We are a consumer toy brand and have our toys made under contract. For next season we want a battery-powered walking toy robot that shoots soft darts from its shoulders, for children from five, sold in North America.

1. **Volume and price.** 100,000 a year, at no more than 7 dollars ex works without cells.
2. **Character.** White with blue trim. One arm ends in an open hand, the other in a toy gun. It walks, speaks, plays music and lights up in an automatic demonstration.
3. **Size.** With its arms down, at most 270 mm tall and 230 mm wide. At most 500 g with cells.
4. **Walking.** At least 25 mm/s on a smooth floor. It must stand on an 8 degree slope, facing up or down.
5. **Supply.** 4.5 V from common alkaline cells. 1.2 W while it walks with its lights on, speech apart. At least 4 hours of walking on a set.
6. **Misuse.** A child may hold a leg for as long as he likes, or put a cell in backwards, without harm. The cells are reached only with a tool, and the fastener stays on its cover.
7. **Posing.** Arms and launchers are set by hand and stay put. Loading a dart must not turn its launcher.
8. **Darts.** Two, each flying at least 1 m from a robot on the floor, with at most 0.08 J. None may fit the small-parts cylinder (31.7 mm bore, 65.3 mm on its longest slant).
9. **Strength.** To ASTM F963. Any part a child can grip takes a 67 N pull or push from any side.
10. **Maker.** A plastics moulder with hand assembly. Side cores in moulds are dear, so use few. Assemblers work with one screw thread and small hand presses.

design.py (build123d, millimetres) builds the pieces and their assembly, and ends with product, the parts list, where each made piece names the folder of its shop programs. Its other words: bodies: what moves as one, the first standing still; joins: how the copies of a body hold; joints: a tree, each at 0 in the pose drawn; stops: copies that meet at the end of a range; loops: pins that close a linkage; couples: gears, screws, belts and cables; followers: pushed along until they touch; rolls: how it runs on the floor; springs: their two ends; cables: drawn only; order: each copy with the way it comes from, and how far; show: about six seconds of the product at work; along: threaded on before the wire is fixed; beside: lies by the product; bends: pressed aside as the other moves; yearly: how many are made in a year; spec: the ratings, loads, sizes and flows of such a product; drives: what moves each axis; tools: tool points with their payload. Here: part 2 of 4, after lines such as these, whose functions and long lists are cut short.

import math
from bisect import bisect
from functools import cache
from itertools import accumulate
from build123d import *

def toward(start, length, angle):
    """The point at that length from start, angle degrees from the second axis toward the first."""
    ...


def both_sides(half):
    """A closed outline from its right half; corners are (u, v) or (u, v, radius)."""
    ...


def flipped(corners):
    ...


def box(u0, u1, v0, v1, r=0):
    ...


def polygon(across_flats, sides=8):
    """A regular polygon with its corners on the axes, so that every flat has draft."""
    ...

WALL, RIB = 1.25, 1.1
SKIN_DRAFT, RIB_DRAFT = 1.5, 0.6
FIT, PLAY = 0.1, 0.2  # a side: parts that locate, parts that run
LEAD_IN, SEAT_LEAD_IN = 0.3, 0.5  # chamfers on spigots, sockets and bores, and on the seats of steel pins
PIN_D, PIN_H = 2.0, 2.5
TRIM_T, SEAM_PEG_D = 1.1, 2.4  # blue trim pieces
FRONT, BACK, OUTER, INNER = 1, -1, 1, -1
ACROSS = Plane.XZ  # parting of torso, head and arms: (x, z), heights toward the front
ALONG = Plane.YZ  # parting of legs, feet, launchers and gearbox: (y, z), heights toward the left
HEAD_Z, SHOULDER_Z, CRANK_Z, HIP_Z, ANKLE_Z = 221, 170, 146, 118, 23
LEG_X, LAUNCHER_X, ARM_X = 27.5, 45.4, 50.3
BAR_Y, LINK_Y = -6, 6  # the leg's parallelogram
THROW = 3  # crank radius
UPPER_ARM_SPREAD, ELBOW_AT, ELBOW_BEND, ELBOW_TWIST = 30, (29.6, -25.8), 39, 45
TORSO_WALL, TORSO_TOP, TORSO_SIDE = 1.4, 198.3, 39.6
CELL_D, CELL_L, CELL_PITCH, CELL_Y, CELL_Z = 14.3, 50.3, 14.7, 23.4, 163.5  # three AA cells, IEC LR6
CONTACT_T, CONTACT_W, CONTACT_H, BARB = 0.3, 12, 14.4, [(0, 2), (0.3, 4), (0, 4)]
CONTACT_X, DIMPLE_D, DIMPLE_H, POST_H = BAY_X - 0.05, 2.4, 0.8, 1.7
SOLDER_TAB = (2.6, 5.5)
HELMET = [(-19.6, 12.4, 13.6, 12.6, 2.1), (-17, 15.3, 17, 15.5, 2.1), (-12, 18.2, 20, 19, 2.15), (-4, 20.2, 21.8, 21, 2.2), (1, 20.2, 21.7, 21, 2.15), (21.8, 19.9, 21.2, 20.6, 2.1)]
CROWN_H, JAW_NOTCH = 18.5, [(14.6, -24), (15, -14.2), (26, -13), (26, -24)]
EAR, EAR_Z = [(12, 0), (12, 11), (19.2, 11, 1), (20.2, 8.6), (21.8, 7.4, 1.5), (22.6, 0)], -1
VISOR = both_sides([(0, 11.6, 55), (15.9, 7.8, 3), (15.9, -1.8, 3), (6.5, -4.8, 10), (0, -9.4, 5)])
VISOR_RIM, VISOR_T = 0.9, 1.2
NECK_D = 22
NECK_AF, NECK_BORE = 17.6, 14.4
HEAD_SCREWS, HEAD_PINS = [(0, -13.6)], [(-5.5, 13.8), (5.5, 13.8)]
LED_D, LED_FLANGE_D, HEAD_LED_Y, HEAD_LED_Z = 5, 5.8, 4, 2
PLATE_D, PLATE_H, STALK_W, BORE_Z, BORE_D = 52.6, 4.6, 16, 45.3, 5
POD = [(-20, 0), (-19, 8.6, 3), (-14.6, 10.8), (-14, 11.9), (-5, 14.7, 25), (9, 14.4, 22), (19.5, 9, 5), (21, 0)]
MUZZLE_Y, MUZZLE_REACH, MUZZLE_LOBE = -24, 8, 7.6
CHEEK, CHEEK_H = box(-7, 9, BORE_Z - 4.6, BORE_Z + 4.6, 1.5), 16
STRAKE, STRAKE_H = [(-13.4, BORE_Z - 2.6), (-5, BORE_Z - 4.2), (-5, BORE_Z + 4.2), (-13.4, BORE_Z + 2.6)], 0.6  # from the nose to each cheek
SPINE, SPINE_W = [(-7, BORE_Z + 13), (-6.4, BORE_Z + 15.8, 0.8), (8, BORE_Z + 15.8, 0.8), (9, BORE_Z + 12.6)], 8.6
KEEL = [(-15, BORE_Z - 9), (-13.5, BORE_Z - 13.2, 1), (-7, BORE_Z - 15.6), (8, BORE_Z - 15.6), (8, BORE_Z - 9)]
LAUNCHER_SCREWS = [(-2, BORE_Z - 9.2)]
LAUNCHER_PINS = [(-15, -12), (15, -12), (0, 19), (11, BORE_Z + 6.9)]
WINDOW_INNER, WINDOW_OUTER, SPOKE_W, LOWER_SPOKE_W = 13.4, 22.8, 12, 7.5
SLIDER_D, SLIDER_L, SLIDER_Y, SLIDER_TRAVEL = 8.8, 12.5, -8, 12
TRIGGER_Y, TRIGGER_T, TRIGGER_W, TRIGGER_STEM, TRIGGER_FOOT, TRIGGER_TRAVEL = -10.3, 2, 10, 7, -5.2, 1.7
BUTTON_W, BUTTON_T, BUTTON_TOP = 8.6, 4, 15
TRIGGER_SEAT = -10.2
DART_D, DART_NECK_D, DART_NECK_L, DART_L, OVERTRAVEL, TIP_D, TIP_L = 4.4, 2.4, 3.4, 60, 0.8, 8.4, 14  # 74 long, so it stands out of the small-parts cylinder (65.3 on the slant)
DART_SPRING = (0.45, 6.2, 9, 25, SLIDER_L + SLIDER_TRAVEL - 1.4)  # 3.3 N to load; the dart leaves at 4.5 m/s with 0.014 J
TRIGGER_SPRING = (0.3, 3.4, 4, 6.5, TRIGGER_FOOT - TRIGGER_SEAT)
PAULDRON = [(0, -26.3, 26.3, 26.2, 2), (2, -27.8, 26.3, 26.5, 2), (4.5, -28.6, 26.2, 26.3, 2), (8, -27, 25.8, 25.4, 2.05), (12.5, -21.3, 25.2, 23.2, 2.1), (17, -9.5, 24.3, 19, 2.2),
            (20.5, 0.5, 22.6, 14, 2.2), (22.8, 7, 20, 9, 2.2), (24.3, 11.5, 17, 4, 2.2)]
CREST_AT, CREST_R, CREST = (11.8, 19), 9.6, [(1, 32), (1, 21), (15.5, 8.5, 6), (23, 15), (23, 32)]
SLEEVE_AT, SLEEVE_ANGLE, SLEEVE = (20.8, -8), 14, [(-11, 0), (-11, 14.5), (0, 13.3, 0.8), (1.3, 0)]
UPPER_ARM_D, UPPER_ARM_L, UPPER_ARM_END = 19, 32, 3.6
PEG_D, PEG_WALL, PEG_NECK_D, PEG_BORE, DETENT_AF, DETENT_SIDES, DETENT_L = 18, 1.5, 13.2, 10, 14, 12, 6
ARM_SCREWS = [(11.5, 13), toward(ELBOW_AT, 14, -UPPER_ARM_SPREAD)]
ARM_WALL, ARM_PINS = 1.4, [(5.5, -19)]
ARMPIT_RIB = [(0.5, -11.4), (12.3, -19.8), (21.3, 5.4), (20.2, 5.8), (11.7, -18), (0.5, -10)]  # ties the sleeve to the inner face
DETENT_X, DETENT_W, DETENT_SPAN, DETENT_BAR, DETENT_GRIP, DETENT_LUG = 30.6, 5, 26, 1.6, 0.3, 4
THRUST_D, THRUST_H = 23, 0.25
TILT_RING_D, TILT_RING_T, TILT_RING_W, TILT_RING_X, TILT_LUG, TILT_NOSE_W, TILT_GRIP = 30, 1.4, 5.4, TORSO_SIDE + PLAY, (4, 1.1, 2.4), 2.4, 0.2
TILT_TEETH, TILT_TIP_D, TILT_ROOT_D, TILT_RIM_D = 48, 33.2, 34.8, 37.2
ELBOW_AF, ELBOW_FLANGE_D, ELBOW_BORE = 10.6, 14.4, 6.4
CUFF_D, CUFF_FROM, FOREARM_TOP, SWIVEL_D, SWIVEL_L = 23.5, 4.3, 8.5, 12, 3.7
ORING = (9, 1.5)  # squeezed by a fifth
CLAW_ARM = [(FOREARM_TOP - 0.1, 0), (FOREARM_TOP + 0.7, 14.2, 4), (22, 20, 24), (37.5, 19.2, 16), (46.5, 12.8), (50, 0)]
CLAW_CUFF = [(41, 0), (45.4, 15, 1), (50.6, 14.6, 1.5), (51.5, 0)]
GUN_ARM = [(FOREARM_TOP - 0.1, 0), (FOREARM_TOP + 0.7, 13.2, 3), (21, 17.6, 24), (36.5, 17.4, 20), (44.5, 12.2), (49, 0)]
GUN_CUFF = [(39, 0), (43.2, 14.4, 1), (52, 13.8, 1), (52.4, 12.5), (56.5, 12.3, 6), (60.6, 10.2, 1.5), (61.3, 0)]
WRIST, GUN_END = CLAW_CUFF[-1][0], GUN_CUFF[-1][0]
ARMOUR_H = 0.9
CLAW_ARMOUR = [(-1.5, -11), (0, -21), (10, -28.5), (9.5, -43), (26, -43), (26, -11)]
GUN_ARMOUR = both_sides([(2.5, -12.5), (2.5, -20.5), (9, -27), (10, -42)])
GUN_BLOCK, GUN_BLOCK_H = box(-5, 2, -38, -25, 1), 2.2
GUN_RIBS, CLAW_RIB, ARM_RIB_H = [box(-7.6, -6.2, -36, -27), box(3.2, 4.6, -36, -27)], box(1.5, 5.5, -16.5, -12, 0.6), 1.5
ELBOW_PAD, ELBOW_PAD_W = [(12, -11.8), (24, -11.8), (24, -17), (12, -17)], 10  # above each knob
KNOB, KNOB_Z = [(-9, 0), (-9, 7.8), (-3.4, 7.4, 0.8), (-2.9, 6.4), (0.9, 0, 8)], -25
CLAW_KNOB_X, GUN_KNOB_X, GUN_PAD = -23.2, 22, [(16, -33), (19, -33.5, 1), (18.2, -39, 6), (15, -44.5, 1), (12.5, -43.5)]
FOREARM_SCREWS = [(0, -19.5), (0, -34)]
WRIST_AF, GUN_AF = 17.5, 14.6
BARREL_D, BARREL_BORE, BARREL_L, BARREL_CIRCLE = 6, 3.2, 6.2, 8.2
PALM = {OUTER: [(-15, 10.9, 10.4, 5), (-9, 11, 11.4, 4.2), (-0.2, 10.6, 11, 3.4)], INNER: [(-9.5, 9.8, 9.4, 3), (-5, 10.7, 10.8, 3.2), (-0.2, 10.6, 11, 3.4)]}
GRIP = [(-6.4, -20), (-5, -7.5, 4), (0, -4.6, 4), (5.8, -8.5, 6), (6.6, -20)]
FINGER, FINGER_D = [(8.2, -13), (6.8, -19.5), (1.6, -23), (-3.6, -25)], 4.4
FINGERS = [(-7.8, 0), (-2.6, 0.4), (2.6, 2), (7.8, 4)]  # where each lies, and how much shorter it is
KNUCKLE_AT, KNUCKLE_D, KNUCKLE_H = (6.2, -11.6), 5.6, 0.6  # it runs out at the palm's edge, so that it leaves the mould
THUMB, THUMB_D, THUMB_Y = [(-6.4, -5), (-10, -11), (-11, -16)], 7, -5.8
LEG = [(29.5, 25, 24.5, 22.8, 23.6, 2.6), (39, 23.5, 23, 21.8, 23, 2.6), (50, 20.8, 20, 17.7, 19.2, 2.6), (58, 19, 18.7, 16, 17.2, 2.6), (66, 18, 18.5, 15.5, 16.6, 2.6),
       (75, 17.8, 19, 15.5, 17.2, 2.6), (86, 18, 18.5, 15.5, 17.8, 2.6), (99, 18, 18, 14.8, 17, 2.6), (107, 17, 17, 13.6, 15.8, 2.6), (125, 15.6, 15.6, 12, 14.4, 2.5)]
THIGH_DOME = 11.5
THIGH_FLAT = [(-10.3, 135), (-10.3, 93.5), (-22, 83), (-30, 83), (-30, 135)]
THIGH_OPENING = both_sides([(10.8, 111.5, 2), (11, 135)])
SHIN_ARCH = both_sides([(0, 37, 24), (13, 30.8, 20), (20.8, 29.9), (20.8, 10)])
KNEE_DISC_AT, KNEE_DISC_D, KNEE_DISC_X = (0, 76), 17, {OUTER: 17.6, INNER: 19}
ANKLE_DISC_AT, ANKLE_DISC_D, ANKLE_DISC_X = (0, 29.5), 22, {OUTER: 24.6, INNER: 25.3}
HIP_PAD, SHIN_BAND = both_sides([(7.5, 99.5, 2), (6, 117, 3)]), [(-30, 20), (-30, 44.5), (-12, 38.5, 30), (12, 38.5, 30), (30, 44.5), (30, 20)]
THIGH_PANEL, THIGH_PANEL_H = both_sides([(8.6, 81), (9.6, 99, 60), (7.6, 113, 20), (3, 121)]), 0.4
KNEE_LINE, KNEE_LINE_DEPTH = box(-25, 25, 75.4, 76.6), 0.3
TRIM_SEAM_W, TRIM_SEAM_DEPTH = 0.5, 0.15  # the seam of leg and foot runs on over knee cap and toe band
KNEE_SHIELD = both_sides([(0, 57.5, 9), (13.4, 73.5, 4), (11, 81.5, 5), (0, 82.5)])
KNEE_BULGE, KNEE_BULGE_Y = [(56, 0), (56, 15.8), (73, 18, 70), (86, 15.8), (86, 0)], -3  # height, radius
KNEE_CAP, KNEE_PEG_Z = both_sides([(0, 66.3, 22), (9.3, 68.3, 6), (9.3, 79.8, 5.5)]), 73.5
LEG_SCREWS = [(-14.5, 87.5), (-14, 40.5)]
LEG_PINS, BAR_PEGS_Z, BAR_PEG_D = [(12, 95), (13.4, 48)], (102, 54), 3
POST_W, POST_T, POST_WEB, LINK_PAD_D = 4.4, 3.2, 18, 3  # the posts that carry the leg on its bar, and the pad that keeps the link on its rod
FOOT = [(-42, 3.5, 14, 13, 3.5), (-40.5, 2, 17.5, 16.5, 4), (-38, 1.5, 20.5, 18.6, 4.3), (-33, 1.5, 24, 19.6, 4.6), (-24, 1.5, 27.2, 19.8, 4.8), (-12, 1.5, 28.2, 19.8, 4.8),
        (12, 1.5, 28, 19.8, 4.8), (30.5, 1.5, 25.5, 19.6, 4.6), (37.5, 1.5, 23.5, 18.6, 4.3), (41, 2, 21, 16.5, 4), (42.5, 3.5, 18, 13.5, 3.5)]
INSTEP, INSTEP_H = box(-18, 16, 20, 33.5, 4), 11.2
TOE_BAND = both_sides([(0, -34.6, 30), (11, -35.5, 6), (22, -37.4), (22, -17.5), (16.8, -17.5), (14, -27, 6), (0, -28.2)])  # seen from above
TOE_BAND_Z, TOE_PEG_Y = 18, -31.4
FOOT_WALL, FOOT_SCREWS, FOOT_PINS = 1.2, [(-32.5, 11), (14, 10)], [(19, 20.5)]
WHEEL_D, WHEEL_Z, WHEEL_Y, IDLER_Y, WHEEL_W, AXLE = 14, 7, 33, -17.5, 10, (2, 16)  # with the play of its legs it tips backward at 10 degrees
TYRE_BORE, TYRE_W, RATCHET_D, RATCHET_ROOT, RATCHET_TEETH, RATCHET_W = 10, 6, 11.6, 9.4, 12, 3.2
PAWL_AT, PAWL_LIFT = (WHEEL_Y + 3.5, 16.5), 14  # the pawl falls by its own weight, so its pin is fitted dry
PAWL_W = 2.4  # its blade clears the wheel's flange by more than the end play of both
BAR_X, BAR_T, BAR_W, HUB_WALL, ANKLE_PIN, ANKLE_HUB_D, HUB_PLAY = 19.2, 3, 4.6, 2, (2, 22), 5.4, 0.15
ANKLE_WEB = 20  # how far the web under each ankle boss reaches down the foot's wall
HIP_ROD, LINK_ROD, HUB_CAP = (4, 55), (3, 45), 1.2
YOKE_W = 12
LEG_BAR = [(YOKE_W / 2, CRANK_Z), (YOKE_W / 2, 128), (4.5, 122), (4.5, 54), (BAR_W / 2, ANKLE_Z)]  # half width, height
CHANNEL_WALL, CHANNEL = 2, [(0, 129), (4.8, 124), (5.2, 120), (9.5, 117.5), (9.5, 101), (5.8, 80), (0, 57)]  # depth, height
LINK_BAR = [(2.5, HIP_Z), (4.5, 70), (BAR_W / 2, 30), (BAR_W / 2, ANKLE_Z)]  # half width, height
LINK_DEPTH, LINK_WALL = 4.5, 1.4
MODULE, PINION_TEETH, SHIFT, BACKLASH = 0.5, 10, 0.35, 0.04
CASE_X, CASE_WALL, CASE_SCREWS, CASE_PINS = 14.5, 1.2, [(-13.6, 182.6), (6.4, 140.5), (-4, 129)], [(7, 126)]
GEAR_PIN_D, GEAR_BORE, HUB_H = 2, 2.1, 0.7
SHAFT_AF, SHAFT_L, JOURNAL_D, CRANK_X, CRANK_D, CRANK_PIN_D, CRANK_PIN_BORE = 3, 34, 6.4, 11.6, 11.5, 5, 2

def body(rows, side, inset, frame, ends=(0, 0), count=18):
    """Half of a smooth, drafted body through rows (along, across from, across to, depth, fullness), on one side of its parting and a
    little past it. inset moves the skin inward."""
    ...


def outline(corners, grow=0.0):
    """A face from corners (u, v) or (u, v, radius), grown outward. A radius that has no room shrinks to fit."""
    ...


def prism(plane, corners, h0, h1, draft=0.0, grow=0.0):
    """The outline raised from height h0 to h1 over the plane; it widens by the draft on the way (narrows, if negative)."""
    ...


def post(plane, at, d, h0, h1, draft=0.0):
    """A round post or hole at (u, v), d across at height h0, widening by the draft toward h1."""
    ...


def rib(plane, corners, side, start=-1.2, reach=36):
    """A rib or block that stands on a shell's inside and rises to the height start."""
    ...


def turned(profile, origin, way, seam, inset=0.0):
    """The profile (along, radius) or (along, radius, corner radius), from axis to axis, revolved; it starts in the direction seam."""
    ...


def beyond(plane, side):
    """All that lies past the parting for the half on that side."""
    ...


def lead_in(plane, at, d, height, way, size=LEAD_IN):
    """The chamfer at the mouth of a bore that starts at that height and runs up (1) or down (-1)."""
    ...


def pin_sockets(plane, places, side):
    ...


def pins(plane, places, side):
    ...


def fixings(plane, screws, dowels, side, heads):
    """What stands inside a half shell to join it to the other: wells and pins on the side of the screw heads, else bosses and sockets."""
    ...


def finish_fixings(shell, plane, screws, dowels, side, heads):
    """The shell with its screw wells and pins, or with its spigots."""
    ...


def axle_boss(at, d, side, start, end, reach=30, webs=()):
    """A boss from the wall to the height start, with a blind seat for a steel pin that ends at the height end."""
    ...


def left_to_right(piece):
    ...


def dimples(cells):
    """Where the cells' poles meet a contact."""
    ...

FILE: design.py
def contact(cells):
    """Flat in x and y with its lower edge on y = 0; a dimple for each cell rises toward +z, and bears its plus pole or centres its spring."""
    width = CONTACT_W + (cells - 1) * CELL_PITCH
    with BuildPart() as part:
        with BuildSketch():
            with Locations((0, CONTACT_H / 2)):
                RectangleRounded(width, CONTACT_H, 0.5)
            for way in (1, -1):  # barbs that bite into the ends of the slot
                add(outline([(way * (width / 2 + out), y) for out, y in BARB]))
            if cells == 1:
                Rectangle(SOLDER_TAB[0], SOLDER_TAB[1], align=(Align.CENTER, Align.MAX))
                with Locations((0, 1.4 - SOLDER_TAB[1])):
                    Circle(0.6, mode=Mode.SUBTRACT)
        extrude(amount=CONTACT_T)
        for z, mode in ((CONTACT_T, Mode.ADD), (0, Mode.SUBTRACT)):
            with Locations(*((x, y, z) for x, y in dimples(cells))):
                Cone(DIMPLE_D / 2 + DIMPLE_H, DIMPLE_D / 2, DIMPLE_H, align=(Align.CENTER, Align.CENTER, Align.MIN), mode=mode)
    return part.part


def make_bridge_contact():
    return contact(2)


def make_end_contact():
    return contact(1)


# ---------------------------------------------------------------- Head
def helmet(side, inset):
    return body(tuple((z, -w, w, front if side == FRONT else back, n) for z, w, front, back, n in HELMET), side, inset, "trunk", (0, CROWN_H), 16)


@cache
def head_form(side, inset):
    top, r = TORSO_TOP - HEAD_Z + FIT, NECK_D / 2
    low, seam = top - TORSO_WALL - 0.4, (0, side, 0)
    with BuildPart() as form:
        add(helmet(side, inset))
        add([prism(ACROSS, corners, -side * 3, side * 22, 1, inset) for corners in (JAW_NOTCH, flipped(JAW_NOTCH))], mode=Mode.SUBTRACT)
        if inset:
            add(post(Plane.XY, (0, 0), NECK_BORE, low - 4, -15))
            add([turned(EAR, (0, 0, EAR_Z), (way, 0, 0), seam, inset + 0.8) for way in (1, -1)])
        else:
            add([turned(EAR, (0, 0, EAR_Z), (way, 0, 0), seam) for way in (1, -1)])
            # The neck, its eight-sided groove for the torso's top wall, and its flange
            add(turned([(top - 0.3, 0), (top + 0.2, r), (-17, r), (-17, 0)], (0, 0, 0), (0, 0, 1), seam) - beyond(Plane.XY.offset(top - 0.2), 1))
            add(prism(Plane.XY, polygon(NECK_AF), low - 1, top + 1))
            add(turned([(low - 2.2, 0), (low - 1.6, r), (low - 0.1, r), (low + 0.5, 0)], (0, 0, 0), (0, 0, 1), seam))
            add(beyond(ACROSS, side), mode=Mode.SUBTRACT)
    return form.part


def visor_window():
    return prism(ACROSS, VISOR, 8, 23, -RIB_DRAFT)


def head_half(side):
    with BuildPart() as room:
        add(head_form(side, WALL))
        add(beyond(ACROSS.offset(-side), side), mode=Mode.SUBTRACT)
        add(fixings(ACROSS, HEAD_SCREWS, HEAD_PINS, side, BACK), mode=Mode.SUBTRACT)
        if side == BACK:  # a web under the screw's well, and the slotted socket for the visor's lamp
            add(rib(ACROSS, box(-2.4, 2.4, HEAD_SCREWS[0][1] - 6, HEAD_SCREWS[0][1] - 2), side, NECK_BORE / 2 + 0.4), mode=Mode.SUBTRACT)
            at = (0, HEAD_LED_Z)
            bore = [post(ACROSS, at, LED_FLANGE_D + FIT, 0, -HEAD_LED_Y), prism(ACROSS, box(-2.1, 2.1, -6, HEAD_LED_Z + 2.1, 1.9), 0, -37, -RIB_DRAFT)]
            add(post(ACROSS, at, LED_FLANGE_D + 2, 1.4 - HEAD_LED_Y, -36, RIB_DRAFT) - bore, mode=Mode.SUBTRACT)
    with BuildPart() as shell:
        add(head_form(side, 0))
        add(room.part, mode=Mode.SUBTRACT)
        if side == FRONT:
            add(visor_window(), mode=Mode.SUBTRACT)
    return finish_fixings(shell.part, ACROSS, HEAD_SCREWS, HEAD_PINS, side, BACK)


def make_head_front():
    return head_half(FRONT)


def make_head_back():
    return head_half(BACK)


def make_visor():
    with BuildPart() as visor:
        add(helmet(FRONT, WALL + FIT) & prism(ACROSS, VISOR, 9, 30, -RIB_DRAFT, VISOR_RIM))
        add(helmet(FRONT, 0.2) & prism(ACROSS, VISOR, 9, 30, -RIB_DRAFT, -FIT))
        add(helmet(FRONT, WALL + VISOR_T), mode=Mode.SUBTRACT)
    return visor.part


# ---------------------------------------------------------------- Launchers
def pod(side, inset):
    return turned(POD, (0, 0, BORE_Z), (0, 1, 0), (-side, 0, 0), inset)


@cache
def launcher_form(side, inset):
    past = -side * (0.6 + inset / 2)
    with BuildPart() as form:
        add(pod(side, inset))
        add(post(ALONG, (0, 0), PLATE_D - 2 * inset, past, side * (PLATE_H - inset), -SKIN_DRAFT))
        add(prism(ALONG, box(-STALK_W / 2, STALK_W / 2, 20, BORE_Z - 5), past, side * (PLATE_H - inset), -SKIN_DRAFT, -inset))
        add(prism(ALONG, CHEEK, side * 6, side * (CHEEK_H - inset), -4, -inset))
        if not inset:
            add(prism(ALONG, KEEL, past, side * (PLATE_H - 0.6), -6))
            add([prism(ALONG, SPINE, past, side * SPINE_W / 2, -4), pod(side, -STRAKE_H) & prism(ALONG, STRAKE, side * 6, side * CHEEK_H, -2)])
            # The four-lobed muzzle
            r, reach = MUZZLE_LOBE / 2, MUZZLE_REACH
            lobes = both_sides([(r - 0.4, reach + 0.3, r - 0.6), (r + 0.2, r + 0.2), (reach + 0.3, r - 0.4, r - 0.6), (reach + 0.3, 0.4 - r, r - 0.6), (r + 0.2, -r - 0.2), (r - 0.4, -reach - 0.3, r - 0.6)])
            nose = turned([(MUZZLE_Y - 0.6, 0), (MUZZLE_Y + 0.5, reach - 0.6, 2), (-17, reach + 0.8), (-17, 0)], (0, 0, BORE_Z), (0, 1, 0), (-side, 0, 0))
            add(nose & prism(ACROSS, [(x, z + BORE_Z, *c) for x, z, *c in lobes], 10, 30))
            add(beyond(ALONG, side), mode=Mode.SUBTRACT)
    return form.part


def launcher_openings():
    """The bore and the window for the trigger's button, both on the seam."""
    button = box(-BUTTON_W / 2 - PLAY, BUTTON_W / 2 + PLAY, TRIGGER_Y - BUTTON_T / 2 - PLAY, TRIGGER_Y + BUTTON_T / 2 + PLAY)
    button = [button[0], (0, button[0][1] - 0.06), button[1], button[2], (0, button[2][1] + 0.06), button[3]]
    return [post(ACROSS, (0, BORE_Z), BORE_D, -SLIDER_Y - 0.5, 30), prism(Plane.XY, button, BORE_Z + 6.5, BORE_Z + 18)]


def tilt_teeth():
    pitch = 360 / TILT_TEETH
    return [corner for k in range(TILT_TEETH) for corner in (toward((0, 0), TILT_ROOT_D / 2, pitch * k), (*toward((0, 0), TILT_TIP_D / 2, pitch * (k + 0.5)), 0.4))]


@cache
def launcher_half(side):
    r, rear, front = SLIDER_D / 2 + PLAY, SLIDER_Y + SLIDER_L + SLIDER_TRAVEL, TRIGGER_Y - TRIGGER_T / 2 - PLAY
    stem = TRIGGER_STEM / 2 + PLAY
    pocket = lambda y0, y1, z0, z1, h: prism(ALONG, box(y0, y1, BORE_Z + z0, BORE_Z + z1), -side * 2, side * h, -0.55)
    hub_end = TORSO_SIDE + PLAY - LAUNCHER_X
    hub = post(ALONG, (0, 0), PEG_D + 3.2, hub_end, 6, SKIN_DRAFT)
    with BuildPart() as guide:  # the channel for the slider and the slot for the trigger
        add(rib(ALONG, box(front - RIB, rear + RIB + 3, BORE_Z - r - RIB, BORE_Z + r + RIB), side, reach=20))
        add([pocket(SLIDER_Y - 0.03, rear + 0.03, -r, r, 21), pocket(front - 0.05, TRIGGER_Y + TRIGGER_T / 2 + PLAY, -9, r + 0.05, TRIGGER_W / 2 + PLAY),
             pocket(front - 0.05, TRIGGER_Y + TRIGGER_T / 2 + PLAY, 0, 9, stem), pocket(front - 4, TRIGGER_Y + TRIGGER_T / 2 + PLAY, -9, 0.8 - r, 21)], mode=Mode.SUBTRACT)
        # The slider's stop stands on the channel's floor, but for a window for the trigger's spring
        add(pocket(front, SLIDER_Y + PLAY, -9, 1 - r, TRIGGER_SPRING[1] / 2 + 2 * PLAY), mode=Mode.SUBTRACT)
        add(rib(ALONG, box(SLIDER_Y - 0.5, rear + 0.5, BORE_Z - RIB / 2, BORE_Z + RIB / 2), side, r, 20))
    with BuildPart() as room:
        add([launcher_form(side, WALL), turned([(MUZZLE_Y + 2, 0), (MUZZLE_Y + 2.3, 4.2), (-16, 4.8), (-16, 0)], (0, 0, BORE_Z), (0, 1, 0), (-side, 0, 0))])
        add(beyond(ALONG.offset(-side), side), mode=Mode.SUBTRACT)
        add([guide.part, hub if side == OUTER else post(ALONG, (0, 0), TILT_RIM_D, -side * 2, side * 6, RIB_DRAFT)], mode=Mode.SUBTRACT)
        add(rib(ALONG, box(TRIGGER_Y - 4, TRIGGER_Y + 2.4, BORE_Z + TRIGGER_SEAT - 2.4, BORE_Z + TRIGGER_SEAT - 0.02), side, reach=12), mode=Mode.SUBTRACT)
        # Ribs from the hub up into the stalk; the rear one runs on through the pod to the slider's channel
        add([rib(ALONG, box(way * (SPOKE_W / 2 - 0.5 - RIB), way * (SPOKE_W / 2 - 0.5), 8, top), side, reach=20) for way, top in ((1, BORE_Z - r - RIB / 2), (-1, PLATE_D / 2 + 2))], mode=Mode.SUBTRACT)
        add(fixings(ALONG, LAUNCHER_SCREWS, LAUNCHER_PINS, side, INNER), mode=Mode.SUBTRACT)
    with BuildPart() as shell:
        add(launcher_form(side, 0))
        add(room.part, mode=Mode.SUBTRACT)
        add(launcher_openings(), mode=Mode.SUBTRACT)
        # The plate is spoked where torso and shoulder cover it
        with BuildSketch(ALONG):
            Circle(WINDOW_OUTER)
            Circle(WINDOW_INNER if side == OUTER else TILT_RIM_D / 2 + 0.5, mode=Mode.SUBTRACT)
            for y, z in LAUNCHER_PINS[:3]:
                Rectangle(SPOKE_W if z > 0 else LOWER_SPOKE_W, PLATE_D, rotation=math.degrees(math.atan2(-y, z)), align=(Align.CENTER, Align.MIN), mode=Mode.SUBTRACT)
            fillet([v for v in vertices() if abs(v.Y) > 1], 1.5)
        extrude(amount=side * (PLATE_H + 1), mode=Mode.SUBTRACT)
        if side == OUTER:  # the hub reaches through the inner half and runs against the torso
            add(hub - beyond(ALONG.offset(1), -1))
            add([post(ALONG, (0, 0), PEG_D + 2 * FIT, PLATE_H + 0.5, hub_end - 1, RIB_DRAFT), lead_in(ALONG, (0, 0), PEG_D + 2 * FIT, PLATE_H, -1)], mode=Mode.SUBTRACT)
        else:
            add(prism(ALONG, tilt_teeth(), -PLATE_H - 0.5, 1, RIB_DRAFT), mode=Mode.SUBTRACT)
    return finish_fixings(shell.part, ALONG, LAUNCHER_SCREWS, LAUNCHER_PINS, side, INNER)


def make_left_launcher_outer():
    return launcher_half(OUTER)


def make_left_launcher_inner():
    return launcher_half(INNER)


def make_right_launcher_outer():
    return left_to_right(launcher_half(OUTER))


def make_right_launcher_inner():
    return left_to_right(launcher_half(INNER))


def make_dart_slider():
    """A cup for the spring, along z from the face that pushes the dart."""
    with BuildPart() as slider:
        Cone(SLIDER_D / 2 - 0.12, SLIDER_D / 2, SLIDER_L, align=(Align.CENTER, Align.CENTER, Align.MIN))
        chamfer(slider.edges().sort_by(Axis.Z)[0], 0.4)
        with Locations((0, 0, SLIDER_L)):
            Cone(DART_SPRING[1] / 2 + 0.2, DART_SPRING[1] / 2 + 0.32, DART_SPRING[4] - SLIDER_TRAVEL, align=(Align.CENTER, Align.CENTER, Align.MAX), mode=Mode.SUBTRACT)
    return slider.part


def make_trigger():
    """A keyhole plate about the bore: the lower edge of its window catches the dart's neck, and the button pushes it down."""
    shoulder, top = SLIDER_D / 2 + PLAY, DART_D / 2 + PLAY + TRIGGER_TRAVEL
    with BuildPart() as trigger:
        with BuildSketch(ACROSS):
            add(outline(both_sides([(1, TRIGGER_FOOT - 1.8, 0.5), (1, TRIGGER_FOOT), (TRIGGER_W / 2, TRIGGER_FOOT, 0.5), (TRIGGER_W / 2, shoulder), (TRIGGER_STEM / 2, shoulder), (TRIGGER_STEM / 2, 9)])))
            add(outline(box(-BORE_D / 2, BORE_D / 2, -DART_NECK_D / 2 - 0.05, top, 2.3)), mode=Mode.SUBTRACT)
        extrude(amount=TRIGGER_T / 2, both=True)
        with BuildSketch(ACROSS):
            add(outline(both_sides([(BUTTON_W / 2, shoulder + RIB + TRIGGER_TRAVEL, 0.3), (BUTTON_W / 2, BUTTON_TOP - 0.4, 1), (0, BUTTON_TOP, 20)])))
        extrude(amount=BUTTON_T / 2, both=True, taper=1)
    return trigger.part


def make_dart():
    """The shaft, along z from where the tip begins: a tapered tail that pushes the trigger aside, the neck, and a bead for the tip."""
    r, neck = DART_D / 2, SLIDER_Y + SLIDER_TRAVEL - TRIGGER_Y - TRIGGER_T / 2 - OVERTRAVEL - DART_L
    with BuildPart() as dart:
        add(turned([(-DART_L, 0), (0.1 - DART_L, 0.7), (3 - DART_L, r), (neck - 0.05, r), (neck, DART_NECK_D / 2), (neck + DART_NECK_L, DART_NECK_D / 2), (neck + DART_NECK_L + 1, r),
                    (-0.1, r), (0, 1.1), (3.5, 1.1), (4.5, 1.9, 0.5), (TIP_L - 3.8, 1.7, 1), (TIP_L - 3.5, 0)], (0, 0, 0), (0, 0, 1), (1, 0, 0)))
    return dart.part


def make_dart_tip():
    with BuildPart() as tip:
        add(turned([(0, 0), (0, DART_D / 2 + 0.2), (6, TIP_D / 2 + 0.2, 10), (TIP_L, TIP_D / 2 - 1, 3), (TIP_L, 0)], (0, 0, 0), (0, 0, 1), (1, 0, 0)))
        add(make_dart(), mode=Mode.SUBTRACT)
    return tip.part


def coil(wire, outer, coils, free, fitted):
    with BuildPart() as spring:
        with BuildSketch():
            Circle(outer / 2)
            Circle(outer / 2 - wire, mode=Mode.SUBTRACT)
        extrude(amount=fitted)
    return spring.part


def make_dart_spring():
    return coil(*DART_SPRING)


def make_trigger_spring():
    return coil(*TRIGGER_SPRING)


def make_tilt_ring():
    """A springy hoop about its middle: two noses press outward into the launcher's teeth, and two lugs on its lower face sit in the torso's seam."""
    r, half, tip, (wide, thick, long) = TILT_RING_D / 2, TILT_RING_W / 2, TILT_ROOT_D / 2 + TILT_GRIP, TILT_LUG
    flank = tip - TILT_NOSE_W / 2 * (TILT_ROOT_D - TILT_TIP_D) / (math.pi * TILT_ROOT_D / TILT_TEETH)
    nose = [(r, -TILT_NOSE_W / 2), (flank, -TILT_NOSE_W / 2), (tip, 0, 0.5), (flank, TILT_NOSE_W / 2), (r, TILT_NOSE_W / 2)]
    with BuildPart() as ring:
        with BuildSketch(Plane.XZ):
            add(outline([(r + way * (TILT_RING_T / 2 - lean), z) for way, lean, z in ((1, 0.03, -half), (1, 0, 0), (1, 0.03, half), (-1, 0.03, half), (-1, 0, 0), (-1, 0.03, -half))]))
        revolve(axis=Axis.Z)
        ramp = turned([(-half, 0), (-half, tip + 1), (half - 2, tip + 1), (half, tip - 1), (half, 0)], (0, 0, 0), (0, 0, 1), (0, 1, 0))
        add([prism(Plane.XY, corners, 0, end, -RIB_DRAFT) & ramp for corners in (nose, flipped(nose)) for end in (half, -half)])
        add([prism(Plane.XY, box(-wide / 2, wide / 2, way * (r - thick / 2 - 0.05), way * (r + thick / 2 - 0.05), 0.5), -half, -half - long) for way in (1, -1)])
    return ring.part


# ---------------------------------------------------------------- Arms
UP_THE_ARM = Vector(-math.sin(math.radians(UPPER_ARM_SPREAD)), 0, math.cos(math.radians(UPPER_ARM_SPREAD)))
ELBOW = Plane((ELBOW_AT[0], 0, ELBOW_AT[1]), (0, 1, 0), UP_THE_ARM)  # square to the upper arm, through the elbow


def flange(d, at, t, origin, way, seam):
    """A flange from at to at + t along way, with faces coned for draft."""
    return turned([(at - 0.03 * d, 0), (at, d / 2), (at + t, d / 2), (at + t + 0.03 * d, 0)], origin, way, seam)


def shoulder_peg(side, inset):
    """Thrust collar and journal for the launcher, neck and flange for the torso's wall, and twelve flats for the detent ring."""
    wall, seam = ARM_X - TORSO_SIDE, (0, side, 0)
    flats = ARM_X - DETENT_X - DETENT_W - 0.3
    if inset:
        return [turned([(-3, 0), (-3, PEG_D / 2 - PEG_WALL), (wall - 3, PEG_D / 2 - PEG_WALL), (wall - 2, PEG_BORE / 2), (flats + DETENT_L + 1, PEG_BORE / 2), (flats + DETENT_L + 1, 0)], (0, 0, 0), (-1, 0, 0), seam)]
    inside = wall + TORSO_WALL + 0.15
    round_part = turned([(-1, 0), (-1, THRUST_D / 2), (THRUST_H - 0.1, THRUST_D / 2), (THRUST_H, PEG_D / 2), (wall - 0.9, PEG_D / 2), (wall - 0.4, PEG_D / 2 - 0.5), (wall - 0.2, PEG_NECK_D / 2), (inside - 0.05, PEG_NECK_D / 2),
                         (inside + 0.07, PEG_D / 2 - 0.3), (flats - 0.2, PEG_D / 2 - 0.3), (flats + 0.3, 0)], (0, 0, 0), (-1, 0, 0), seam)
    nose = turned([(inside + 1, 0), (inside + 1, 9), (flats + DETENT_L - 2.9, 9), (flats + DETENT_L - 0.4, 6.5), (flats + DETENT_L, 0)], (0, 0, 0), (-1, 0, 0), seam)
    return [round_part, prism(ALONG, polygon(DETENT_AF, DETENT_SIDES), 0, -30) & nose]


@cache
def upper_arm_form(side, inset):
    seam, r, out = (0, side, 0), UPPER_ARM_D / 2, Vector(math.cos(math.radians(SLEEVE_ANGLE)), 0, -math.sin(math.radians(SLEEVE_ANGLE)))
    with BuildPart() as form:
        add(body(tuple(PAULDRON), side, inset, "shoulder", count=14))
        # The crest over the top of the shoulder
        crest = ACROSS * Pos(*CREST_AT) * Face(Wire.make_circle(CREST_R - inset)).rotate(Axis.Z, -90)
        add(Solid.revolve(crest, side * 85, Axis.X).rotate(Axis.X, -side * 5) & prism(ACROSS, CREST, side * 30, -side * 5, 3, -inset - 0.4))
        add(turned(SLEEVE, (SLEEVE_AT[0], 0, SLEEVE_AT[1]), out, seam, inset))
        add(turned([(UPPER_ARM_END - 0.35, 0), (UPPER_ARM_END + 0.15, r - 0.2), (UPPER_ARM_L / 2, r + 0.4, 100), (UPPER_ARM_L, r - 0.8), (UPPER_ARM_L + 1, 0)], ELBOW.origin, UP_THE_ARM, seam, inset))
        add(shoulder_peg(side, inset))
        if not inset:
            add(beyond(ACROSS, side), mode=Mode.SUBTRACT)
    return form.part


def elbow_opening():
    return prism(ELBOW, polygon(ELBOW_AF + 2 * FIT), 0, UPPER_ARM_END + 3)


@cache
def upper_arm_half(side):
    with BuildPart() as room:
        add(upper_arm_form(side, ARM_WALL))
        add(beyond(ACROSS.offset(-side * 0.7), side), mode=Mode.SUBTRACT)
        add(fixings(ACROSS, ARM_SCREWS, ARM_PINS, side, BACK), mode=Mode.SUBTRACT)
        add(rib(ACROSS, ARMPIT_RIB, side, reach=27), mode=Mode.SUBTRACT)
    with BuildPart() as shell:
        add(upper_arm_form(side, 0))
        add(room.part, mode=Mode.SUBTRACT)
        add(elbow_opening(), mode=Mode.SUBTRACT)
    return finish_fixings(shell.part, ACROSS, ARM_SCREWS, ARM_PINS, side, BACK)


def make_left_upper_arm_front():
    return upper_arm_half(FRONT)


def make_left_upper_arm_back():
    return upper_arm_half(BACK)


def make_right_upper_arm_front():
    return left_to_right(upper_arm_half(FRONT))


def make_right_upper_arm_back():
    return left_to_right(upper_arm_half(BACK))


def make_detent_ring():
    """Two springy bars that press on opposite flats of the shoulder peg; the lugs sit in the torso's ribs."""
    gap, span = DETENT_AF - 2 * DETENT_GRIP, DETENT_SPAN
    with BuildPart() as ring:
        with BuildSketch():
            RectangleRounded(gap + 2 * DETENT_BAR, span + 2 * DETENT_BAR, 2 + DETENT_BAR)
            Rectangle(DETENT_LUG, span + 2 * DETENT_BAR + 4)
            RectangleRounded(gap, span, 2, mode=Mode.SUBTRACT)
        extrude(amount=DETENT_W / 2, both=True, taper=RIB_DRAFT)
    return ring.part


SHANK = Vector(math.sin(math.radians(ELBOW_BEND)), 0, math.cos(math.radians(ELBOW_BEND)))  # in the elbow's own frame, the forearm lies along -z


@cache
def elbow_form(side, inset):
    seam, r, origin, down = (0, side, 0), UPPER_ARM_D / 2 - 0.4, (0, 0, 0), (0, 0, -1)
    grip, end, groove = UPPER_ARM_END + ARM_WALL + 0.3, FOREARM_TOP + SWIVEL_L + 0.45, FOREARM_TOP + SWIVEL_L / 2 + 0.2
    with BuildPart() as form:
        if inset:
            under_arm = turned([(UPPER_ARM_END - inset, 0), (UPPER_ARM_END - inset - 0.6, 11), (-12, 11), (-12, 0)], origin, SHANK, seam)
            add(Solid.make_sphere(r - inset - 0.2, Plane(origin, seam, SHANK)) & under_arm)
            add([post(Plane.XY, (0, 0), ELBOW_BORE, 0, -end - 4), post(Plane(origin, seam, SHANK), (0, 0), ELBOW_BORE, 0, grip + 4)])
        else:
            ball = Solid.make_sphere(r, Plane(origin, seam, SHANK)) & turned([(UPPER_ARM_END + 0.1, 0), (UPPER_ARM_END - 0.5, 11), (-12, 11), (-12, 0)], origin, SHANK, seam)
            add(ball - beyond(Plane.XY.offset(-CUFF_FROM - 1), 1))
            add([prism(Plane(origin, seam, SHANK), polygon(ELBOW_AF), 1, grip + 1), flange(ELBOW_FLANGE_D, grip + 0.2, 1.6, origin, SHANK, seam)])
            # The cuff, and the forearm's swivel with the groove for its friction ring
            s, g = SWIVEL_D / 2 - 0.15, ORING[0] / 2 + 0.3
            add(turned([(CUFF_FROM - 0.6, 0), (CUFF_FROM + 0.1, CUFF_D / 2 - 0.6, 0.8), (FOREARM_TOP - 0.3, CUFF_D / 2), (FOREARM_TOP, s), (groove - 1, s), (groove - 0.9, g), (groove + 0.9, g),
                        (groove + 1, s), (end, s), (end + 0.1, s + 1.8), (end + 1.5, s + 1.8), (end + 1.75, 0)], origin, down, seam))
            add(beyond(ACROSS, side), mode=Mode.SUBTRACT)
    return form.part


def elbow_half(side):
    at = [(-1, -1)]
    with BuildPart() as room:
        add(elbow_form(side, WALL))
        add(pin_sockets(ACROSS, at, side) if side == FRONT else post(ACROSS, at[0], PIN_D + 1.8, 3, -12, RIB_DRAFT), mode=Mode.SUBTRACT)
    with BuildPart() as shell:
        add(elbow_form(side, 0))
        add(room.part, mode=Mode.SUBTRACT)
        if side == BACK:
            add(pins(ACROSS, at, side))
    return shell.part


def make_elbow_front():
    return elbow_half(FRONT)


def make_elbow_back():
    return elbow_half(BACK)


@cache
def forearm_form(gun, side, inset):
    seam = (0, side, 0)
    skin = lambda depth: turned(GUN_ARM if gun else CLAW_ARM, (0, 0, 0), (0, 0, -1), seam, depth)
    knob_x = GUN_KNOB_X if gun else CLAW_KNOB_X
    with BuildPart() as form:
        add([skin(inset), turned(GUN_CUFF if gun else CLAW_CUFF, (0, 0, 0), (0, 0, -1), seam, inset)])
        add(turned(KNOB, (knob_x, 0, KNOB_Z), (math.copysign(1, knob_x), 0, 0), seam, inset))
        if inset:  # the top is thick, for the swivel
            add(turned([(37, 0), (37, 13.6), (46.8, 11.2), (47.4, 0)], (0, 0, 0), (0, 0, -1), seam))
            add(turned([(0, 0), (0, 25), (FOREARM_TOP + SWIVEL_L + 1.2, 25), (FOREARM_TOP + SWIVEL_L - 0.1, 0)], (0, 0, 0), (0, 0, -1), seam, WALL - inset), mode=Mode.SUBTRACT)
        else:
            add(skin(-ARMOUR_H) & prism(ACROSS, GUN_ARMOUR if gun else CLAW_ARMOUR, -side, side * 25, -RIB_DRAFT))
            add([skin(-ARM_RIB_H) & prism(ACROSS, corners, side * 10, side * 25, -RIB_DRAFT) for corners in (GUN_RIBS if gun else [CLAW_RIB])])
            add(skin(-ARMOUR_H) & prism(ACROSS, ELBOW_PAD if gun else flipped(ELBOW_PAD), -side, side * ELBOW_PAD_W / 2, -3))
            if gun:
                add([skin(-GUN_BLOCK_H) & prism(ACROSS, GUN_BLOCK, side * 10, side * 25, -2), prism(ACROSS, GUN_PAD, -side, side * 4.5, -8)])
            add(beyond(ACROSS, side), mode=Mode.SUBTRACT)
    return form.part


def forearm_openings(gun):
    end = GUN_END if gun else WRIST
    return [post(Plane.XY, (0, 0), SWIVEL_D, 2 - FOREARM_TOP, -FOREARM_TOP - SWIVEL_L - 2), prism(Plane.XY, polygon((GUN_AF if gun else WRIST_AF) + 2 * FIT), WALL + 1.9 - end, -end - 2)]


def forearm_half(gun, side):
    with BuildPart() as room:
        add(forearm_form(gun, side, WALL))
        add(beyond(ACROSS.offset(-side), side), mode=Mode.SUBTRACT)
        add(fixings(ACROSS, FOREARM_SCREWS, [], side, BACK), mode=Mode.SUBTRACT)
        if gun:  # a rib behind the barrels' flange
            z = WALL + 2 - GUN_END
            add(rib(ACROSS, box(-14, 14, z, z + RIB), side, reach=15), mode=Mode.SUBTRACT)
    with BuildPart() as shell:
        add(forearm_form(gun, side, 0))
        add(room.part, mode=Mode.SUBTRACT)
        add(forearm_openings(gun), mode=Mode.SUBTRACT)
    return finish_fixings(shell.part, ACROSS, FOREARM_SCREWS, [], side, BACK)


def make_claw_forearm_front():
    return forearm_half(False, FRONT)


def make_claw_forearm_back():
    return forearm_half(False, BACK)


def make_gun_forearm_front():
    return forearm_half(True, FRONT)

def make_gun_forearm_back():
    return forearm_half(True, BACK)


def make_gun_barrels():
    """Along z from the end of the forearm: flange, eight-sided base and four barrels."""
    with BuildPart() as gun:
        with BuildSketch(Plane.XY.offset(-WALL - 0.55)):
            Circle(GUN_AF / 2 + 1.1)
        extrude(amount=-1.2)
        add(prism(Plane.XY, polygon(GUN_AF), -WALL - 0.6, -0.4))
        with BuildSketch(Plane.XY.offset(-0.5)):
            with PolarLocations(BARREL_CIRCLE / 2, 4, 22.5):
                Circle(BARREL_D / 2)
        extrude(amount=BARREL_L + 0.5, taper=RIB_DRAFT)
        add(post(Plane.XY, (0, 0), BARREL_CIRCLE + 1.8, -0.5, BARREL_L - 0.8, -RIB_DRAFT))
        add(post(Plane.XY, (0, 0), 2.8, BARREL_L - 2.2, -5, RIB_DRAFT), mode=Mode.SUBTRACT)
        with Locations((0, 0, BARREL_L)), PolarLocations(BARREL_CIRCLE / 2, 4, 22.5):
            Cone(BARREL_BORE / 2 - 0.1, BARREL_BORE / 2, BARREL_L + 1, align=(Align.CENTER, Align.CENTER, Align.MAX), mode=Mode.SUBTRACT)
    return gun.part


def digit(joints, y, d):
    """A finger: round links with a ball at each joint."""
    points = [Vector(x, y, z) for x, z in joints]
    links = [Solid.make_cylinder(d / 2, (b - a).length, Plane(a, (0, 1, 0), b - a)) for a, b in zip(points, points[1:])]
    return links + [Solid.make_sphere(d / 2 + 0.12, Plane(p, (1, 0, 0), (0, 1, 0))) for p in points]


def palm(side, inset):
    return body(tuple((z, -half, half, width, n) for z, half, width, n in PALM[side]), side, inset, "leg", count=6)


def wrist_bore():
    return post(Plane.XY, (0, 0), WRIST_AF - 3.2, -3, 8)


def finger(y, shorter):
    return digit(FINGER[:1] + [(x, z + shorter) for x, z in FINGER[1:]], y, FINGER_D)


def thumb_core():
    """The thumb is cored out from its inner side."""
    slot = prism(ALONG, box(THUMB_Y - 1.3, THUMB_Y + 1.3, THUMB[2][1] - 1, THUMB[0][1] + 0.5, 1.2), -14, 0.5, 1)
    return slot & prism(ACROSS, [(x - 1.2, z) for x, z in THUMB] + [(THUMB[2][0] - 1.2, -20), (2, -20), (2, 0), (THUMB[0][0] - 1.2, 0)], -20, 20)


def hand_half(side):
    """The outer half carries the fingers, the inner half the thumb; the forearm holds both by their flange."""
    with BuildPart() as half:
        add([palm(side, 0), prism(Plane.XY, polygon(WRIST_AF), -1, WALL + 1.2), flange(WRIST_AF + 4.6, WALL + 0.75, 1.1, (0, 0, 0), (0, 0, 1), (-side, 0, 0))])
        if side == OUTER:
            add(palm(side, -KNUCKLE_H) & post(ACROSS, KNUCKLE_AT, KNUCKLE_D, 5, 15))
        add([beyond(ALONG, side), prism(ACROSS, GRIP, -20, 20)], mode=Mode.SUBTRACT)
        if side == INNER:
            add(digit(THUMB, THUMB_Y, THUMB_D))
            add(prism(ACROSS, THUMB[:2] + [(GRIP[1][0] - 0.6, THUMB[1][1] + 1), (GRIP[1][0] - 0.2, THUMB[0][1])], -THUMB_Y - THUMB_D / 2 - 0.2, -THUMB_Y + THUMB_D / 2 + 0.2))
            add(thumb_core(), mode=Mode.SUBTRACT)
        else:
            for y, shorter in FINGERS:
                add(finger(y, shorter))
        add([wrist_bore(), palm(side, 2)], mode=Mode.SUBTRACT)
    return half.part


def make_hand_fingers():
    return hand_half(OUTER)


def make_hand_thumb():
    return hand_half(INNER)


# ---------------------------------------------------------------- Legs and feet
def leg_skin(side, inset):
    return body(tuple((z, -back, front, outer if side == OUTER else inner, n) for z, back, front, outer, inner, n in LEG), side, inset, "leg", (None, THIGH_DOME), 22)


def side_disc(at, d, reach, side, inset, start=8):
    """A round cap on the side of a knee or an ankle."""
    return turned([(start, 0), (start, d / 2 + 0.6), (reach - 0.5, d / 2, 1.2), (reach + 0.3, 0)], (0, *at), (side, 0, 0), (0, 0, 1), inset)


def knee_bulge(inset):
    return turned(KNEE_BULGE, (0, KNEE_BULGE_Y, 0), (0, 0, 1), (0, 1, 0), inset)


@cache
def leg_form(side, inset):
    with BuildPart() as form:
        add(leg_skin(side, inset))
        if not inset:
            add(prism(ALONG, KNEE_LINE, -side * 2, side * 24, RIB_DRAFT) - leg_skin(side, KNEE_LINE_DEPTH), mode=Mode.SUBTRACT)
        add(side_disc(KNEE_DISC_AT, KNEE_DISC_D, KNEE_DISC_X[side], side, inset))
        if not inset:
            add(leg_skin(side, -THIGH_PANEL_H) & prism(ACROSS, THIGH_PANEL, 3, 30))
            add(knee_bulge(0) & prism(ACROSS, KNEE_SHIELD, 9, 30))
            add(leg_skin(side, -0.5) & prism(ALONG, SHIN_BAND, -side * 2, side * 30, -RIB_DRAFT))
            if side == OUTER:
                add(leg_skin(side, -1.3) & prism(ALONG, HIP_PAD, 4, 20, -2))
        if side == INNER:
            add(prism(ACROSS, THIGH_FLAT, -30, 30, grow=inset), mode=Mode.SUBTRACT)
        if not inset:
            add(beyond(ALONG, side), mode=Mode.SUBTRACT)
    return form.part


def ankle_hollow(side, inset):
    """Cores out the ankle's disc from inside."""
    return post(ALONG, ANKLE_DISC_AT, ANKLE_DISC_D - 2 * inset - 1, side * (ANKLE_DISC_X[side] - 0.4 - inset), side * 18, 3)


def leg_openings(side):
    """The arch over the foot, the hole for the knee cap's peg and, on the inner half, the way in for the bars."""
    cuts = [prism(ACROSS, SHIN_ARCH, -35, 35), post(ACROSS, (0, KNEE_PEG_Z), SEAM_PEG_D + FIT, 15, 25)]
    return cuts + [prism(ALONG, THIGH_OPENING, 1, -20, RIB_DRAFT)] * (side == INNER)


@cache
def leg_half(side):
    pegs, bar = [(BAR_Y, z) for z in BAR_PEGS_Z], BAR_X - LEG_X
    face = bar + BAR_T
    posts = [prism(ALONG, box(y - POST_W / 2, y + POST_W / 2, z - POST_T / 2, z + POST_T / 2, 1.2), face, 30, 0.52) for y, z in pegs]
    for y, z in pegs:  # upright webs, which take a pull along the leg
        taper = [(face + 0.5, z - 1), (face + 24, z - POST_WEB / 2), (face + 24, z + POST_WEB / 2), (face + 0.5, z + 1)]
        posts.append(rib(ALONG, box(y - RIB / 2, y + RIB / 2, z - POST_WEB, z + POST_WEB), OUTER, face) & prism(ACROSS, taper, -20, 20))
    posts.append(post(ALONG, (LINK_Y, HIP_Z), LINK_PAD_D, LINK_ROD[1] / 2 + 2 * PLAY + HUB_CAP - LEG_X, 30, 0.52))
    with BuildPart() as room:
        add(leg_form(side, WALL))
        add(fixings(ALONG, LEG_SCREWS, LEG_PINS, side, INNER), mode=Mode.SUBTRACT)
        # The leg bar is held between pads on the inner half and pegged posts on the outer, which webs tie to the front wall
        if side == INNER:
            add([post(ALONG, at, 3.8, bar, -30, 0.52) for at in pegs], mode=Mode.SUBTRACT)
        else:
            add(posts + [rib(ALONG, box(-25, y, z - RIB / 2, z + RIB / 2), side, face + max(CHANNEL)[0] + 0.4, 30) for y, z in pegs], mode=Mode.SUBTRACT)
    with BuildPart() as shell:
        add(leg_form(side, 0))
        add(side_disc(ANKLE_DISC_AT, ANKLE_DISC_D, ANKLE_DISC_X[side], side, 0, SHIN_ARCH[2][0] + 0.3))
        add(ankle_hollow(side, WALL), mode=Mode.SUBTRACT)
        add(room.part, mode=Mode.SUBTRACT)
        add(leg_openings(side), mode=Mode.SUBTRACT)
        if side == OUTER:
            add([shape - beyond(ALONG.offset(1), -1) for shape in posts] + [post(ALONG, at, BAR_PEG_D, face + 1, bar + 0.3) for at in pegs])
    return finish_fixings(shell.part, ALONG, LEG_SCREWS, LEG_PINS, side, INNER)


def make_left_leg_outer():
    return leg_half(OUTER)


def make_left_leg_inner():
    return leg_half(INNER)


def make_right_leg_outer():
    return left_to_right(leg_half(OUTER))


def make_right_leg_inner():
    return left_to_right(leg_half(INNER))


def make_knee_cap():
    with BuildPart() as cap:
        add(knee_bulge(-TRIM_T) & prism(ACROSS, KNEE_CAP, 9, 30))
        add([knee_bulge(0), prism(ALONG, box(-30, -9, 60, 85), -TRIM_SEAM_W / 2, TRIM_SEAM_W / 2) - knee_bulge(TRIM_SEAM_DEPTH - TRIM_T)], mode=Mode.SUBTRACT)
        add(post(ACROSS, (0, KNEE_PEG_Z), SEAM_PEG_D, 17.8, 21.2))
    return cap.part


def foot_skin(side, inset):
    return body(tuple(FOOT), side, inset, "foot", count=18)


@cache
def foot_form(side, inset):
    with BuildPart() as form:
        add(foot_skin(side, inset))
        add(prism(ALONG, INSTEP, -side * (0.6 + inset / 2), side * (INSTEP_H - inset), -3, -inset))
        if not inset:
            add(beyond(ALONG, side), mode=Mode.SUBTRACT)
    return form.part


def foot_openings():
    """Windows on the seam for the wheels, the two bars and the toe band's peg."""
    window = lambda y, length, half: [(u, v + y) for u, v in both_sides([(0, -length / 2 - 0.2), (half, -length / 2), (half, length / 2), (0, length / 2 + 0.2)])]
    return [*(prism(Plane.XY, window(y, WHEEL_D - 0.6, WHEEL_W / 2 + 0.6), -1, 4.2) for y in (WHEEL_Y, IDLER_Y)),
            prism(Plane.XY, window(0, LINK_Y - BAR_Y + BAR_W + 4.4, LEG_X - BAR_X + 0.4), 29, 36), post(Plane.XY, (0, TOE_PEG_Y), SEAM_PEG_D + FIT, 20, 30)]


def ankle_boss(y, side):
    """An upright web ties it to the foot's roof and wall, and a level one to the other ankle boss."""
    face = LEG_X - BAR_X + PLAY
    edge, wall, top = face + SEAT_LEAD_IN, max(row[3] for row in FOOT), INSTEP[2][1]
    gusset = [(side * x, z) for x, z in ((face, top), (face, ANKLE_Z - ANKLE_PIN[0]), (wall, ANKLE_Z - ANKLE_WEB), (wall, top))]
    upright = rib(ALONG, box(y - RIB / 2, y + RIB / 2, 0, top + 1), side, edge) & prism(ACROSS, gusset, -20, 20)
    level = rib(ALONG, box(y, (BAR_Y + LINK_Y) / 2, ANKLE_Z - RIB / 2, ANKLE_Z + RIB / 2), side, edge, wall)
    return axle_boss((y, ANKLE_Z), ANKLE_PIN[0], side, face, ANKLE_PIN[1] / 2, webs=[upright, level])


def foot_half(side):
    with BuildPart() as room:
        add(foot_form(side, FOOT_WALL))
        add(fixings(ALONG, FOOT_SCREWS, FOOT_PINS, side, INNER), mode=Mode.SUBTRACT)
        add([axle_boss((y, WHEEL_Z), AXLE[0], side, WHEEL_W / 2 + PLAY, AXLE[1] / 2) for y in (WHEEL_Y, IDLER_Y)], mode=Mode.SUBTRACT)
        add([ankle_boss(y, side) for y in (BAR_Y, LINK_Y)], mode=Mode.SUBTRACT)
        add(axle_boss(PAWL_AT, AXLE[0], side, WHEEL_W / 2 + PLAY, AXLE[1] / 2), mode=Mode.SUBTRACT)
    with BuildPart() as shell:
        add(foot_form(side, 0))
        add(room.part, mode=Mode.SUBTRACT)
        add(foot_openings(), mode=Mode.SUBTRACT)
    return finish_fixings(shell.part, ALONG, FOOT_SCREWS, FOOT_PINS, side, INNER)


def make_foot_left_half():
    return foot_half(OUTER)


def make_foot_right_half():
    return foot_half(INNER)


def make_toe_band():
    with BuildPart() as half:
        add(foot_skin(OUTER, -TRIM_T) & prism(Plane.XY, TOE_BAND, TOE_BAND_Z, 35, -RIB_DRAFT))
        add([foot_skin(OUTER, 0), beyond(ALONG, OUTER)], mode=Mode.SUBTRACT)
        add(prism(ALONG, box(-38, -25, TOE_BAND_Z, 35), -0.3, TRIM_SEAM_W / 2) - foot_skin(OUTER, TRIM_SEAM_DEPTH - TRIM_T), mode=Mode.SUBTRACT)
    with BuildPart() as band:
        add([half.part, left_to_right(half.part)])
        add(post(Plane.XY, (0, TOE_PEG_Y), SEAM_PEG_D, 23, 25.3))
    return band.part


def bar_hubs(blade, rod):
    """The bar with its hubs. The hip's hub is blind, so the two legs shut the rod in."""
    ankle, inboard, outboard = (0, ANKLE_Z - HIP_Z), CASE_X + PLAY - BAR_X, 2 * (LEG_X - BAR_X)
    rod_end, hub, bore = rod[1] / 2 + PLAY - BAR_X, rod[0] + 2 * HUB_WALL, rod[0] + HUB_PLAY
    with BuildPart() as part:
        add(blade)
        add([post(Plane.XY, (0, 0), hub, BAR_T, inboard, -RIB_DRAFT), post(Plane.XY, (0, 0), hub - 0.4, BAR_T, rod_end + HUB_CAP, -RIB_DRAFT), post(Plane.XY, ankle, ANKLE_HUB_D, 0, outboard, -RIB_DRAFT)])
        add([post(Plane.XY, (0, 0), bore, rod_end, inboard, 0.52), post(Plane.XY, ankle, ANKLE_PIN[0] + HUB_PLAY, 0, outboard, 0.52)], mode=Mode.SUBTRACT)
        add(lead_in(Plane.XY, (0, 0), bore, inboard, 1, SEAT_LEAD_IN), mode=Mode.SUBTRACT)
        add([lead_in(Plane.XY, ankle, ANKLE_PIN[0] + HUB_PLAY, *mouth) for mouth in ((0, 1, LEAD_IN - FIT), (outboard, -1, SEAT_LEAD_IN))], mode=Mode.SUBTRACT)
    return part.part


def make_leg_bar():
    """Flat in x and y with the hip at the origin and its thickness along z, toward the outside of the leg."""
    edge, arm = [(half, z - HIP_Z) for half, z in reversed(LEG_BAR)], CRANK_Z - HIP_Z
    with BuildPart() as channel:
        add(prism(Plane.XY, both_sides(edge), BAR_T, BAR_T + 10, -RIB_DRAFT))
        add(prism(Plane.XY, both_sides([(half - CHANNEL_WALL, y) for half, y in edge]), BAR_T, BAR_T + 11, RIB_DRAFT), mode=Mode.SUBTRACT)
        add(prism(ALONG, [(z - HIP_Z, BAR_T + depth) for depth, z in CHANNEL], -YOKE_W, YOKE_W), mode=Mode.INTERSECT)
    with BuildPart() as blade:
        with BuildSketch():
            add(outline(both_sides(edge)))
            SlotCenterPoint((0, arm), (0, arm + THROW + 0.5), YOKE_W)
            SlotCenterPoint((0, arm), (0, arm + THROW + 0.5), CRANK_PIN_D + 2 * FIT, mode=Mode.SUBTRACT)
            with Locations(*((0, z - HIP_Z) for z in BAR_PEGS_Z)):
                Circle((BAR_PEG_D + FIT) / 2, mode=Mode.SUBTRACT)
        extrude(amount=BAR_T)
        add(channel.part)
        add([lead_in(Plane.XY, (0, z - HIP_Z), BAR_PEG_D + FIT, BAR_T, -1) for z in BAR_PEGS_Z], mode=Mode.SUBTRACT)
    return bar_hubs(blade.part, HIP_ROD)


def make_link_bar():
    edge = [(half, z - HIP_Z) for half, z in reversed(LINK_BAR)]
    with BuildPart() as blade:
        add(prism(Plane.XY, both_sides(edge), 0, LINK_DEPTH, -RIB_DRAFT))
        add(prism(Plane.XY, both_sides([(half - LINK_WALL, y) for half, y in edge]), LINK_WALL, LINK_DEPTH + 1, RIB_DRAFT), mode=Mode.SUBTRACT)
    return bar_hubs(blade.part, LINK_ROD)


def make_ratchet_wheel():
    """Along z about its middle: ratchet rim, flange and the tyre's seat."""
    pitch, half = 360 / RATCHET_TEETH, WHEEL_W / 2
    with BuildPart() as wheel:
        with BuildSketch(Plane.XY.offset(-half)):
            add(outline([toward((0, 0), d / 2, pitch * k + turn) for k in range(RATCHET_TEETH) for d, turn in ((RATCHET_D, -4), (RATCHET_D, 0), (RATCHET_ROOT, 0))]))
        extrude(amount=RATCHET_W)
        add([post(Plane.XY, (0, 0), RATCHET_D + 0.4, RATCHET_W - half, half - TYRE_W), post(Plane.XY, (0, 0), TYRE_BORE * 1.05, half - TYRE_W, half, -RIB_DRAFT)])
        add(post(Plane.XY, (0, 0), TYRE_BORE - 2.6, RATCHET_W - half, half, RIB_DRAFT) - post(Plane.XY, (0, 0), 4.6, -half, half, -RIB_DRAFT), mode=Mode.SUBTRACT)
        add(post(Plane.XY, (0, 0), GEAR_BORE, -half, half, 0.52), mode=Mode.SUBTRACT)
    return wheel.part


def make_tyre():
    with BuildPart() as tyre:
        Cylinder(WHEEL_D / 2, TYRE_W)
        fillet(tyre.edges().filter_by(GeomType.CIRCLE), 0.6)
        Hole(TYRE_BORE / 2)
    return tyre.part


def make_idler_wheel():
    half, rim = WHEEL_W / 2, WHEEL_D / 2
    with BuildPart() as wheel:
        with BuildSketch(Plane.XZ):
            upper = [(GEAR_BORE / 2, 0), (GEAR_BORE / 2 + 0.05, half), (2.2, half), (2.3, 0.8), (rim - 1.6, 0.8), (rim - 1.5, 3), (rim - 0.1, 3, 0.5), (rim, 0)]
            add(outline(upper + [(r, -z, *corner) for r, z, *corner in reversed(upper[1:-1])]))
        revolve(axis=Axis.Z)
    return wheel.part


def make_pawl():
    """About its pin, with its nose on the ratchet rim by its own weight."""
    half = WHEEL_W / 2
    tip = Vector(*toward((WHEEL_Y, WHEEL_Z), RATCHET_ROOT / 2 + 0.25, -27)) - Vector(*PAWL_AT)
    with BuildPart() as pawl:
        with BuildSketch(Plane.XY.offset(-half)):
            add(outline([(tip.X, tip.Y), (tip.X - 0.9, tip.Y + 2), (-3.5, 1, 3), (0, 1.6), (0.6, -1.6), (tip.X + 2.6, tip.Y + 2)]))
        extrude(amount=PAWL_W)
        add(post(Plane.XY, (0, 0), 4.6, -half, half, -RIB_DRAFT))
        add(post(Plane.XY, (0, 0), GEAR_BORE, -half, half, 0.52), mode=Mode.SUBTRACT)
    return pawl.part


# ---------------------------------------------------------------- Walking drive
def teeth(count):
    """The outline of an involute spur gear with a tooth on +x; pinions are shifted outward and wheels inward."""
    shift, angle = SHIFT if count == PINION_TEETH else -SHIFT, math.radians(20)
    pitch = MODULE * count / 2
    base, tip, root = pitch * math.cos(angle), pitch + MODULE * (shift + (0.9 if shift > 0 else 1)), pitch + MODULE * (shift - 1.25)
    involute = lambda a: math.tan(a) - a
    half = lambda r: math.degrees((MODULE * (math.pi / 2 + 2 * shift * math.tan(angle)) - BACKLASH) / (2 * pitch) + involute(angle) - involute(math.acos(min(base / r, 1))))
    edges = []
    for k in range(count):
        at = lambda r, way, turn=0: toward((0, 0), r, 90 + 360 * (k + turn) / count + way * half(r))
        radii = (root, (root + tip) / 2 + 0.1, tip)
        edges += [Edge.make_three_point_arc(*(at(r, -1) for r in radii)), Edge.make_line(at(tip, -1), at(tip, 1)),
                  Edge.make_three_point_arc(*(at(r, 1) for r in radii[::-1])), Edge.make_line(at(root, 1), at(root, -1, 1))]
    face = Face(Wire(edges))
    return face if face.normal_at().Z > 0 else -face
